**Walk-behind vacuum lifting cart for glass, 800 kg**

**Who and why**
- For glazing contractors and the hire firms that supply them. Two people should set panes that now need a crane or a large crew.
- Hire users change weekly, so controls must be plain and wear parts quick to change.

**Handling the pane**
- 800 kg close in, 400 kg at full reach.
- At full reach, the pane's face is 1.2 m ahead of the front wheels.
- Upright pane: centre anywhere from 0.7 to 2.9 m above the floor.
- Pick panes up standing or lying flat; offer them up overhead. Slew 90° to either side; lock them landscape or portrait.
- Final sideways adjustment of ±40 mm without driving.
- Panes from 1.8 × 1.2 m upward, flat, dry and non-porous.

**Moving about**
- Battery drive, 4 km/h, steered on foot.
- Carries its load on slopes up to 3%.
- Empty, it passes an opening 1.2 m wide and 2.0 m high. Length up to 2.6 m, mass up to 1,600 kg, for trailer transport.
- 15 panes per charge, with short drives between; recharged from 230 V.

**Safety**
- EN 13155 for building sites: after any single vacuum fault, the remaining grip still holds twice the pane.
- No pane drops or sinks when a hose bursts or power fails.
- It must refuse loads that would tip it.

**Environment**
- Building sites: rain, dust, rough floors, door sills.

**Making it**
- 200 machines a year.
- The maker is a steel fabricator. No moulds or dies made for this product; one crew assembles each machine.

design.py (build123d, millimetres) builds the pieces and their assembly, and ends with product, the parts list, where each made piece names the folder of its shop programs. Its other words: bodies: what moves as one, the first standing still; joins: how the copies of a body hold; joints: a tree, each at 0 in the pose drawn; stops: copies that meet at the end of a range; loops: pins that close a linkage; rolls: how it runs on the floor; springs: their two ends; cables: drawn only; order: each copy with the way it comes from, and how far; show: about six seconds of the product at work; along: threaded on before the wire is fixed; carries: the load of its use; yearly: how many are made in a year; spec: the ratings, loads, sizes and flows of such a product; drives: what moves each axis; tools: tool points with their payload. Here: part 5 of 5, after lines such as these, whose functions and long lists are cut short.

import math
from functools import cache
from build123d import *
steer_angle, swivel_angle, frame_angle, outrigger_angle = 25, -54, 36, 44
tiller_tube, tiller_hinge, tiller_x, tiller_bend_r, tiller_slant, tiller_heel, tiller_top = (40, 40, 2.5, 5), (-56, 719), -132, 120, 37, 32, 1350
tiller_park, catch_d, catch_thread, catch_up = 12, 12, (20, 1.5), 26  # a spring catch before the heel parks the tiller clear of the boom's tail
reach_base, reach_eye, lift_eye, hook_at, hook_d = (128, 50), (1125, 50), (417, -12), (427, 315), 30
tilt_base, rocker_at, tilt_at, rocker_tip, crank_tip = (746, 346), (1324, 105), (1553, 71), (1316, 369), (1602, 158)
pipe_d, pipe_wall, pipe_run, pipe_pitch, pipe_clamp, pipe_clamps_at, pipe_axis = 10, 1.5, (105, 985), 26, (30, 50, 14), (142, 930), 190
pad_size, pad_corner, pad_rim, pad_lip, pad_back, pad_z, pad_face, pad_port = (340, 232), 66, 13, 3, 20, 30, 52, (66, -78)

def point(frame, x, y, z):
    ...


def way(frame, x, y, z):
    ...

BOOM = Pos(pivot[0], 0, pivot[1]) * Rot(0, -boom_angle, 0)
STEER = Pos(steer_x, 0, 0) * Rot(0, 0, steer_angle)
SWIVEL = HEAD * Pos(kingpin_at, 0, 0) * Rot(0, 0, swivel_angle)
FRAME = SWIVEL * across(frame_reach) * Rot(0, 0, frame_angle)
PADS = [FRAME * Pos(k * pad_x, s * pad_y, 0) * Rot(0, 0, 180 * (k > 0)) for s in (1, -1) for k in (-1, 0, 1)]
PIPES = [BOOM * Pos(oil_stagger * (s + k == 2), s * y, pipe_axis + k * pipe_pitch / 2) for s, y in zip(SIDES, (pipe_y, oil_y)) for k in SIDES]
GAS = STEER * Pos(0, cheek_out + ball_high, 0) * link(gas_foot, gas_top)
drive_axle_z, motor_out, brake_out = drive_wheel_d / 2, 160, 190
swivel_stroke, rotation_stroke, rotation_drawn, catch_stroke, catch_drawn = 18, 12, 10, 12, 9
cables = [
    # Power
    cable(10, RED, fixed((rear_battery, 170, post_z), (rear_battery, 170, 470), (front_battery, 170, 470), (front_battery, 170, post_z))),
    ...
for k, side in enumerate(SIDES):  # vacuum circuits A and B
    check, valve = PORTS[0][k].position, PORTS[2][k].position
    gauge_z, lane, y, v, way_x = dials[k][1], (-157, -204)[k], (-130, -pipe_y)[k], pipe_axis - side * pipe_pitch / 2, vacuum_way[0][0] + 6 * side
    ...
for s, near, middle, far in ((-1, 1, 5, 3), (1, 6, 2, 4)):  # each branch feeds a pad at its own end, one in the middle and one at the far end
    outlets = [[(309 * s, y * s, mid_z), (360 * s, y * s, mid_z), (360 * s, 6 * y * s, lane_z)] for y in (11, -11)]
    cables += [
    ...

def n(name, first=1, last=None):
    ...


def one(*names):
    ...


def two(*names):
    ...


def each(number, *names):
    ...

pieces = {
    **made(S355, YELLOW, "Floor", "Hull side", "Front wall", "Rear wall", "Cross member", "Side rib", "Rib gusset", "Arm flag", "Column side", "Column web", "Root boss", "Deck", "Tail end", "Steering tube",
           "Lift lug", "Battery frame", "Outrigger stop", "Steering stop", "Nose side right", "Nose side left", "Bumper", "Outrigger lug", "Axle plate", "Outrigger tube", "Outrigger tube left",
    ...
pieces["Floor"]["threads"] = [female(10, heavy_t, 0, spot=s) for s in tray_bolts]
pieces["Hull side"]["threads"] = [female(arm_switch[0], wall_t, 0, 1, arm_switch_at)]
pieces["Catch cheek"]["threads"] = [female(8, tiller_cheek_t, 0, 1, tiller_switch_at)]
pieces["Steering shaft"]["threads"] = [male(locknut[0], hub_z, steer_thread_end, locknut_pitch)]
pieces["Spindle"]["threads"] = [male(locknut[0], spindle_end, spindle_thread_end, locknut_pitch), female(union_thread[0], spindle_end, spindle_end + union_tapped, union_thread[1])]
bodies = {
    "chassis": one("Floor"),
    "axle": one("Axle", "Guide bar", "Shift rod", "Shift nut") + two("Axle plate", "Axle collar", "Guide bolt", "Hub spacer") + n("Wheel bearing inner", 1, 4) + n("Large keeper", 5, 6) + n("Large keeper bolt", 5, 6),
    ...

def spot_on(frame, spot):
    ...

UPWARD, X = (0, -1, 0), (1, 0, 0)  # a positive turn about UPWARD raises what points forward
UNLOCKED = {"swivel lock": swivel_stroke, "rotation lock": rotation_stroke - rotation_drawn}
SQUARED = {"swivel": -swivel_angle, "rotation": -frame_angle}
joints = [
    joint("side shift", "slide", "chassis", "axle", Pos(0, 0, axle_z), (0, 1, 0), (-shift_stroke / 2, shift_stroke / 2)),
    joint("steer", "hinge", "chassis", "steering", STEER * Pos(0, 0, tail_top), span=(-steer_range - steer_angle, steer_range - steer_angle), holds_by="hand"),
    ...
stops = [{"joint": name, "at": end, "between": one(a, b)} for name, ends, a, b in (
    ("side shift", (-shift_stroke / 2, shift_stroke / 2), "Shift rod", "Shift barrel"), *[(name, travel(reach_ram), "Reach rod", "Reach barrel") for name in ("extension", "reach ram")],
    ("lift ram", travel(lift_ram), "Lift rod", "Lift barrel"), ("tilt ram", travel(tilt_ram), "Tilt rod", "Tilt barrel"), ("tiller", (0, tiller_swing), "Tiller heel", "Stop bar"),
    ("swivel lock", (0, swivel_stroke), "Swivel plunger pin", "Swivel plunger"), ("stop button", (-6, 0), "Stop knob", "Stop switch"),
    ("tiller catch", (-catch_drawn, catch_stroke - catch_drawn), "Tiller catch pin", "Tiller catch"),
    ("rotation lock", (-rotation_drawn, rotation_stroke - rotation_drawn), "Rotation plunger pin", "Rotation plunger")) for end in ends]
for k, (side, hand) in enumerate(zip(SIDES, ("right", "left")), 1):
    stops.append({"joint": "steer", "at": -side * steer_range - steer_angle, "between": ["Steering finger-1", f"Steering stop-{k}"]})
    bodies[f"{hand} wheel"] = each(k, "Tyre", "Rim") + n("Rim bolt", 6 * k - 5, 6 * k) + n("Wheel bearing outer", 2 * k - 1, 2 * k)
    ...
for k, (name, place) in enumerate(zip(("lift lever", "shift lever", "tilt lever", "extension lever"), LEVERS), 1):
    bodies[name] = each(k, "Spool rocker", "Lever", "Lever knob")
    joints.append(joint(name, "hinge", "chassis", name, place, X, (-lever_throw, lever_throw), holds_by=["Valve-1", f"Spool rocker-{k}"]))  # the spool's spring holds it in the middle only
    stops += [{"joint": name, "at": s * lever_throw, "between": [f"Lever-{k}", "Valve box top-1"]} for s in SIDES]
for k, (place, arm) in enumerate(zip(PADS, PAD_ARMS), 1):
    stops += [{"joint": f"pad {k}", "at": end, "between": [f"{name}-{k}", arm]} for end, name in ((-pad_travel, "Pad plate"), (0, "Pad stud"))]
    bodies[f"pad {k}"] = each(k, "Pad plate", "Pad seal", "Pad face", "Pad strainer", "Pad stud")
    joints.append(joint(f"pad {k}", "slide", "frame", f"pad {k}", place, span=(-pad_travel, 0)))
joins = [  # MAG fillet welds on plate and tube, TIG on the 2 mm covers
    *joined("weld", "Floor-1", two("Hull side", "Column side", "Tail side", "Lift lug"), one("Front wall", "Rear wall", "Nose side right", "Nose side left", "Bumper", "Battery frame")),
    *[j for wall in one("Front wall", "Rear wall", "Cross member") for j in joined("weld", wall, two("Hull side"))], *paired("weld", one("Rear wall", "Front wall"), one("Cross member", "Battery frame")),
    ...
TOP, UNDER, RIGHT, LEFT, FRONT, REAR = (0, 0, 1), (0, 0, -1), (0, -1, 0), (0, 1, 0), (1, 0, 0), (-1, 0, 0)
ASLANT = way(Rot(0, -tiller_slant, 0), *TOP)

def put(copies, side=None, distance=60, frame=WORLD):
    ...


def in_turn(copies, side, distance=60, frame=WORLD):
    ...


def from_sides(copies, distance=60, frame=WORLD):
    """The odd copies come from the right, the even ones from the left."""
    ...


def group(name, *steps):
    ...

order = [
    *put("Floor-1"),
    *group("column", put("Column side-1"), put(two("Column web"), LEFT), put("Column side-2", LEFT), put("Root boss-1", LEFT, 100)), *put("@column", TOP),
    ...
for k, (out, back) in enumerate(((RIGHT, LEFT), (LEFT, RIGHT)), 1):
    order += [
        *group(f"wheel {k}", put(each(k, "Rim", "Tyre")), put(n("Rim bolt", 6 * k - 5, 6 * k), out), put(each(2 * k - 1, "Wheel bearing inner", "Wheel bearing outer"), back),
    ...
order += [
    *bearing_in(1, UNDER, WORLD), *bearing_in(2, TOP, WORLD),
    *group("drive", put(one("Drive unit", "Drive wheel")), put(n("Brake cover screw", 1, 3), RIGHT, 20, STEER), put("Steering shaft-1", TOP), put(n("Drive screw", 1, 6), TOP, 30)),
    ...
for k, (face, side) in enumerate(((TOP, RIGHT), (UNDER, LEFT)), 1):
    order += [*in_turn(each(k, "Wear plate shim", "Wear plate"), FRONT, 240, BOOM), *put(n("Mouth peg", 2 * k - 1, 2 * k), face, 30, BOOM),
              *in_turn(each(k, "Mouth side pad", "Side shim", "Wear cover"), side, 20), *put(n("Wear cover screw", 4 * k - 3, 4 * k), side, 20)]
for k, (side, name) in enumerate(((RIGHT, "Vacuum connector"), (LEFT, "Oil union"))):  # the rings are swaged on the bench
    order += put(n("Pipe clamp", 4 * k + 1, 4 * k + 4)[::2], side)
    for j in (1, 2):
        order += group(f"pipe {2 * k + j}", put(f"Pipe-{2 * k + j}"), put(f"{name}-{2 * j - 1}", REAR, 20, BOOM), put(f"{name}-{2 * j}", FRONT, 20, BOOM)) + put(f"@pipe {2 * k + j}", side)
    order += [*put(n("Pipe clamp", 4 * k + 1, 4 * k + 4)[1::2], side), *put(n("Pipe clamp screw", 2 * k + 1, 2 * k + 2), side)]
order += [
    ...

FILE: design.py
    *group("pad frame", put("Centre plate-1"), put("Spindle-1", UNDER, 80, FRAME), put(two("Rail"), TOP, 60, FRAME), put(n("Rung", 1, 4), TOP, 60, FRAME), put(two("Middle arm"), TOP, 60, FRAME),
           put(n("Rail flange", 1, 4), TOP, 80, FRAME), put("Hose gland-1", REAR, 20, FRAME), put("Hose gland-2", FRONT, 20, FRAME),
           *[put(f"Crossbar-{k}", side, 60, FRAME) + put(n("Clamp plate", 2 * k - 1, 2 * k), side, 30, FRAME) + put(n("Clamp bolt", 8 * k - 7, 8 * k), side, 75, FRAME) for k, side in ((1, REAR), (2, FRONT))],
           put(n("Tube plug", 1, 3), LEFT, 25, FRAME), put(n("Tube plug", 4, 6), RIGHT, 25, FRAME), put(n("Rung grommet", 1, 8)[::2], REAR, 15, FRAME), put(n("Rung grommet", 1, 8)[1::2], FRONT, 15, FRAME),
           put(two("Branch"), TOP, 60, FRAME), put(n("Pad spring", 1, 6), TOP, 40, FRAME),
           *[put(each(k, "Pad plate", "Pad seal", "Pad face", "Pad strainer"), TOP, 60, FRAME) for k in range(1, 7)], put(n("Pad stud", 1, 6), UNDER, 150, FRAME)),
    *put("@pad frame", TOP, 130, FRAME), *put("Locknut-2", UNDER, 25, FRAME),
    {"put": one("Union rotor", "Union stator"), "path": [way(SWIVEL, -18, 0, 0), way(SWIVEL, 0, 0, -120)]}, *put("Spindle cap-1", TOP, 20, FRAME),
    *group("tiller", put("Tiller tube-1"), put("Tiller heel-1", UNDER, 30, STEER * Rot(0, -tiller_slant, 0)), put("Gas spring boss-1", LEFT, 20, STEER), from_sides(two("Tiller bush"), 25, STEER),
           put(one("Tiller head", "Left grip", "Right grip", "Belly button") + two("Throttle", "Horn button"), TOP, 80), put("Head bolt-1", REAR, 95, STEER), put("Head nut-1", FRONT, 30, STEER)),

    *put("@tiller", ASLANT, 80, STEER), *put("Tiller bolt-1", LEFT, 100, STEER), *put("Tiller nut-1", RIGHT, 35, STEER),
    *put(one("Tiller catch", "Tiller catch pin"), LEFT, 35, STEER), *in_turn(one("Tiller switch", "Tiller switch nut"), LEFT, 35, STEER),
    *put(one("Gas spring tube", "Gas spring rod") + two("Ball stud"), LEFT, 30, STEER), {"put": one("Cable tie"), "in_place": "tied"},
    *from_sides(two("Box cover")), *put(n("Cover screw", 1, 6), RIGHT, 15), *put(n("Cover screw", 7, 12), LEFT, 15),
    *group("hood", put("Hood crown-1"), from_sides(one("Hood facet right", "Hood facet left")), from_sides(two("Hood lip")), put("Hood front-1", FRONT),
           put(n("Cover washer", 1, 3), LEFT, 15), put(n("Cover washer", 4, 6), RIGHT, 15)),
    *put("@hood", (1, 0, 0.12), 400), *put(n("Hood screw", 1, 3), RIGHT, 20), *put(n("Hood screw", 4, 6), LEFT, 20),
]

product = {
    "name": "Walk-behind glazing robot, 800 kg",
    "yearly": 200,
    "pieces": pieces,
    "bodies": bodies,
    "joins": joins,
    "joints": joints,
    "stops": stops,
    "loops": [{"between": between, "at": point(spot_on(BOOM, spot), 0, 0, 0), "axis": UPWARD}
              for between, spot in ((["lift rod", "boom"], lift_eye), (["reach rod", "inner boom"], reach_eye), (["sickle", "carrier"], crank_tip), (["tilt rod", "rocker"], rocker_tip))]
    + [{"between": ["gas spring rod", "steering"], "at": point(GAS, 0, 0, 0), "axis": way(GAS, *UPWARD)}],
    "springs": [{"copy": f"Pad spring-{k}", "from": ["frame", point(place, 0, 0, 0)], "to": [f"pad {k}", point(place, 0, 0, pad_back)]} for k, place in enumerate(PADS, 1)],
    # The cylinders are rated at 18 MPa and peak at the relief valve's 20, the lift pushing and the others pulling.
    # Their torque changes with the angle: the lift's is that with the boom level, the tilt's the least with the pane upright.
    # Their brake is a holding valve, or the side shift's closed spool, and hand levers work them
    "drives": [
        {"joint": "travel", "by": one("Drive unit", "Drive wheel"), "rated": 145, "peak": 450, "speed": 424, "brake": True},
        {"joint": "side shift", "by": one("Shift barrel", "Shift rod"), "rated": 15700, "peak": 17500, "speed": 20, "brake": True},
        {"joint": "lift", "by": one("Lift barrel", "Lift rod"), "rated": 28800, "peak": 32000, "speed": 3, "brake": True},
        {"joint": "extension", "by": one("Reach barrel", "Reach rod"), "rated": 20800, "peak": 23100, "speed": 42, "brake": True},
        {"joint": "tilt", "by": one("Tilt barrel", "Tilt rod"), "rated": 7060, "peak": 7850, "speed": 9, "brake": True},
    ],
    "tools": [{"on": "Centre plate-1", "at": point(FRAME, 0, 0, pad_face), "payload_kg": 800}],  # with the boom in; 400 kg with it out
    "rolls": {"along": [1, 0, 0], "wheels": [["right wheel", "Tyre-1"], ["left wheel", "Tyre-2"]]},
    # At -75 kPa, where the alarm begins, and a friction of 0.5, both circuits hold 16.2 kN in shear and one alone 8.1; the pumps keep them at
    # 17.3 and 8.6 or more. The one brake holds the full load on slopes to 4%.
    "carries": [{"on": n("Pad plate", 1, 6), "newtons": 7850}],
    "cables": cables,
    "order": order,
    "show": [
        {"move": {"tiller": 40, "steer": -steer_angle, **UNLOCKED}, "seconds": 0.7},
        {"move": {**SQUARED, "tiller catch": -catch_drawn}, "seconds": 1},
        {"move": {"roll": 500, "travel": math.degrees(500 / drive_axle_z), "swivel lock": 0}, "seconds": 1},
        {"move": {"tiller": tiller_park, "lift": -20, "tilt": -70}, "seconds": 1.2},
        {"move": {"lift": 30, "tilt": -30, "extension": 600}, "seconds": 1.6},
        {"move": {"side shift": 40, "rotation": 90 - frame_angle}, "seconds": 1},
    ],
    "spec": {
        "grams": 1400000,
        "volts": 24, "watts": 3400,
        "flows": [{"of": medium, "bar": bar, "bore": 6, "in": point(pipe, pipe_run[0] + 3, 0, 0), "out": point(pipe, pipe_run[1] - 3, 0, 0)}
                  for medium, bar, pipe in (("oil", 200, PIPES[3]), ("air", 0.92, PIPES[1]))],
    },
}
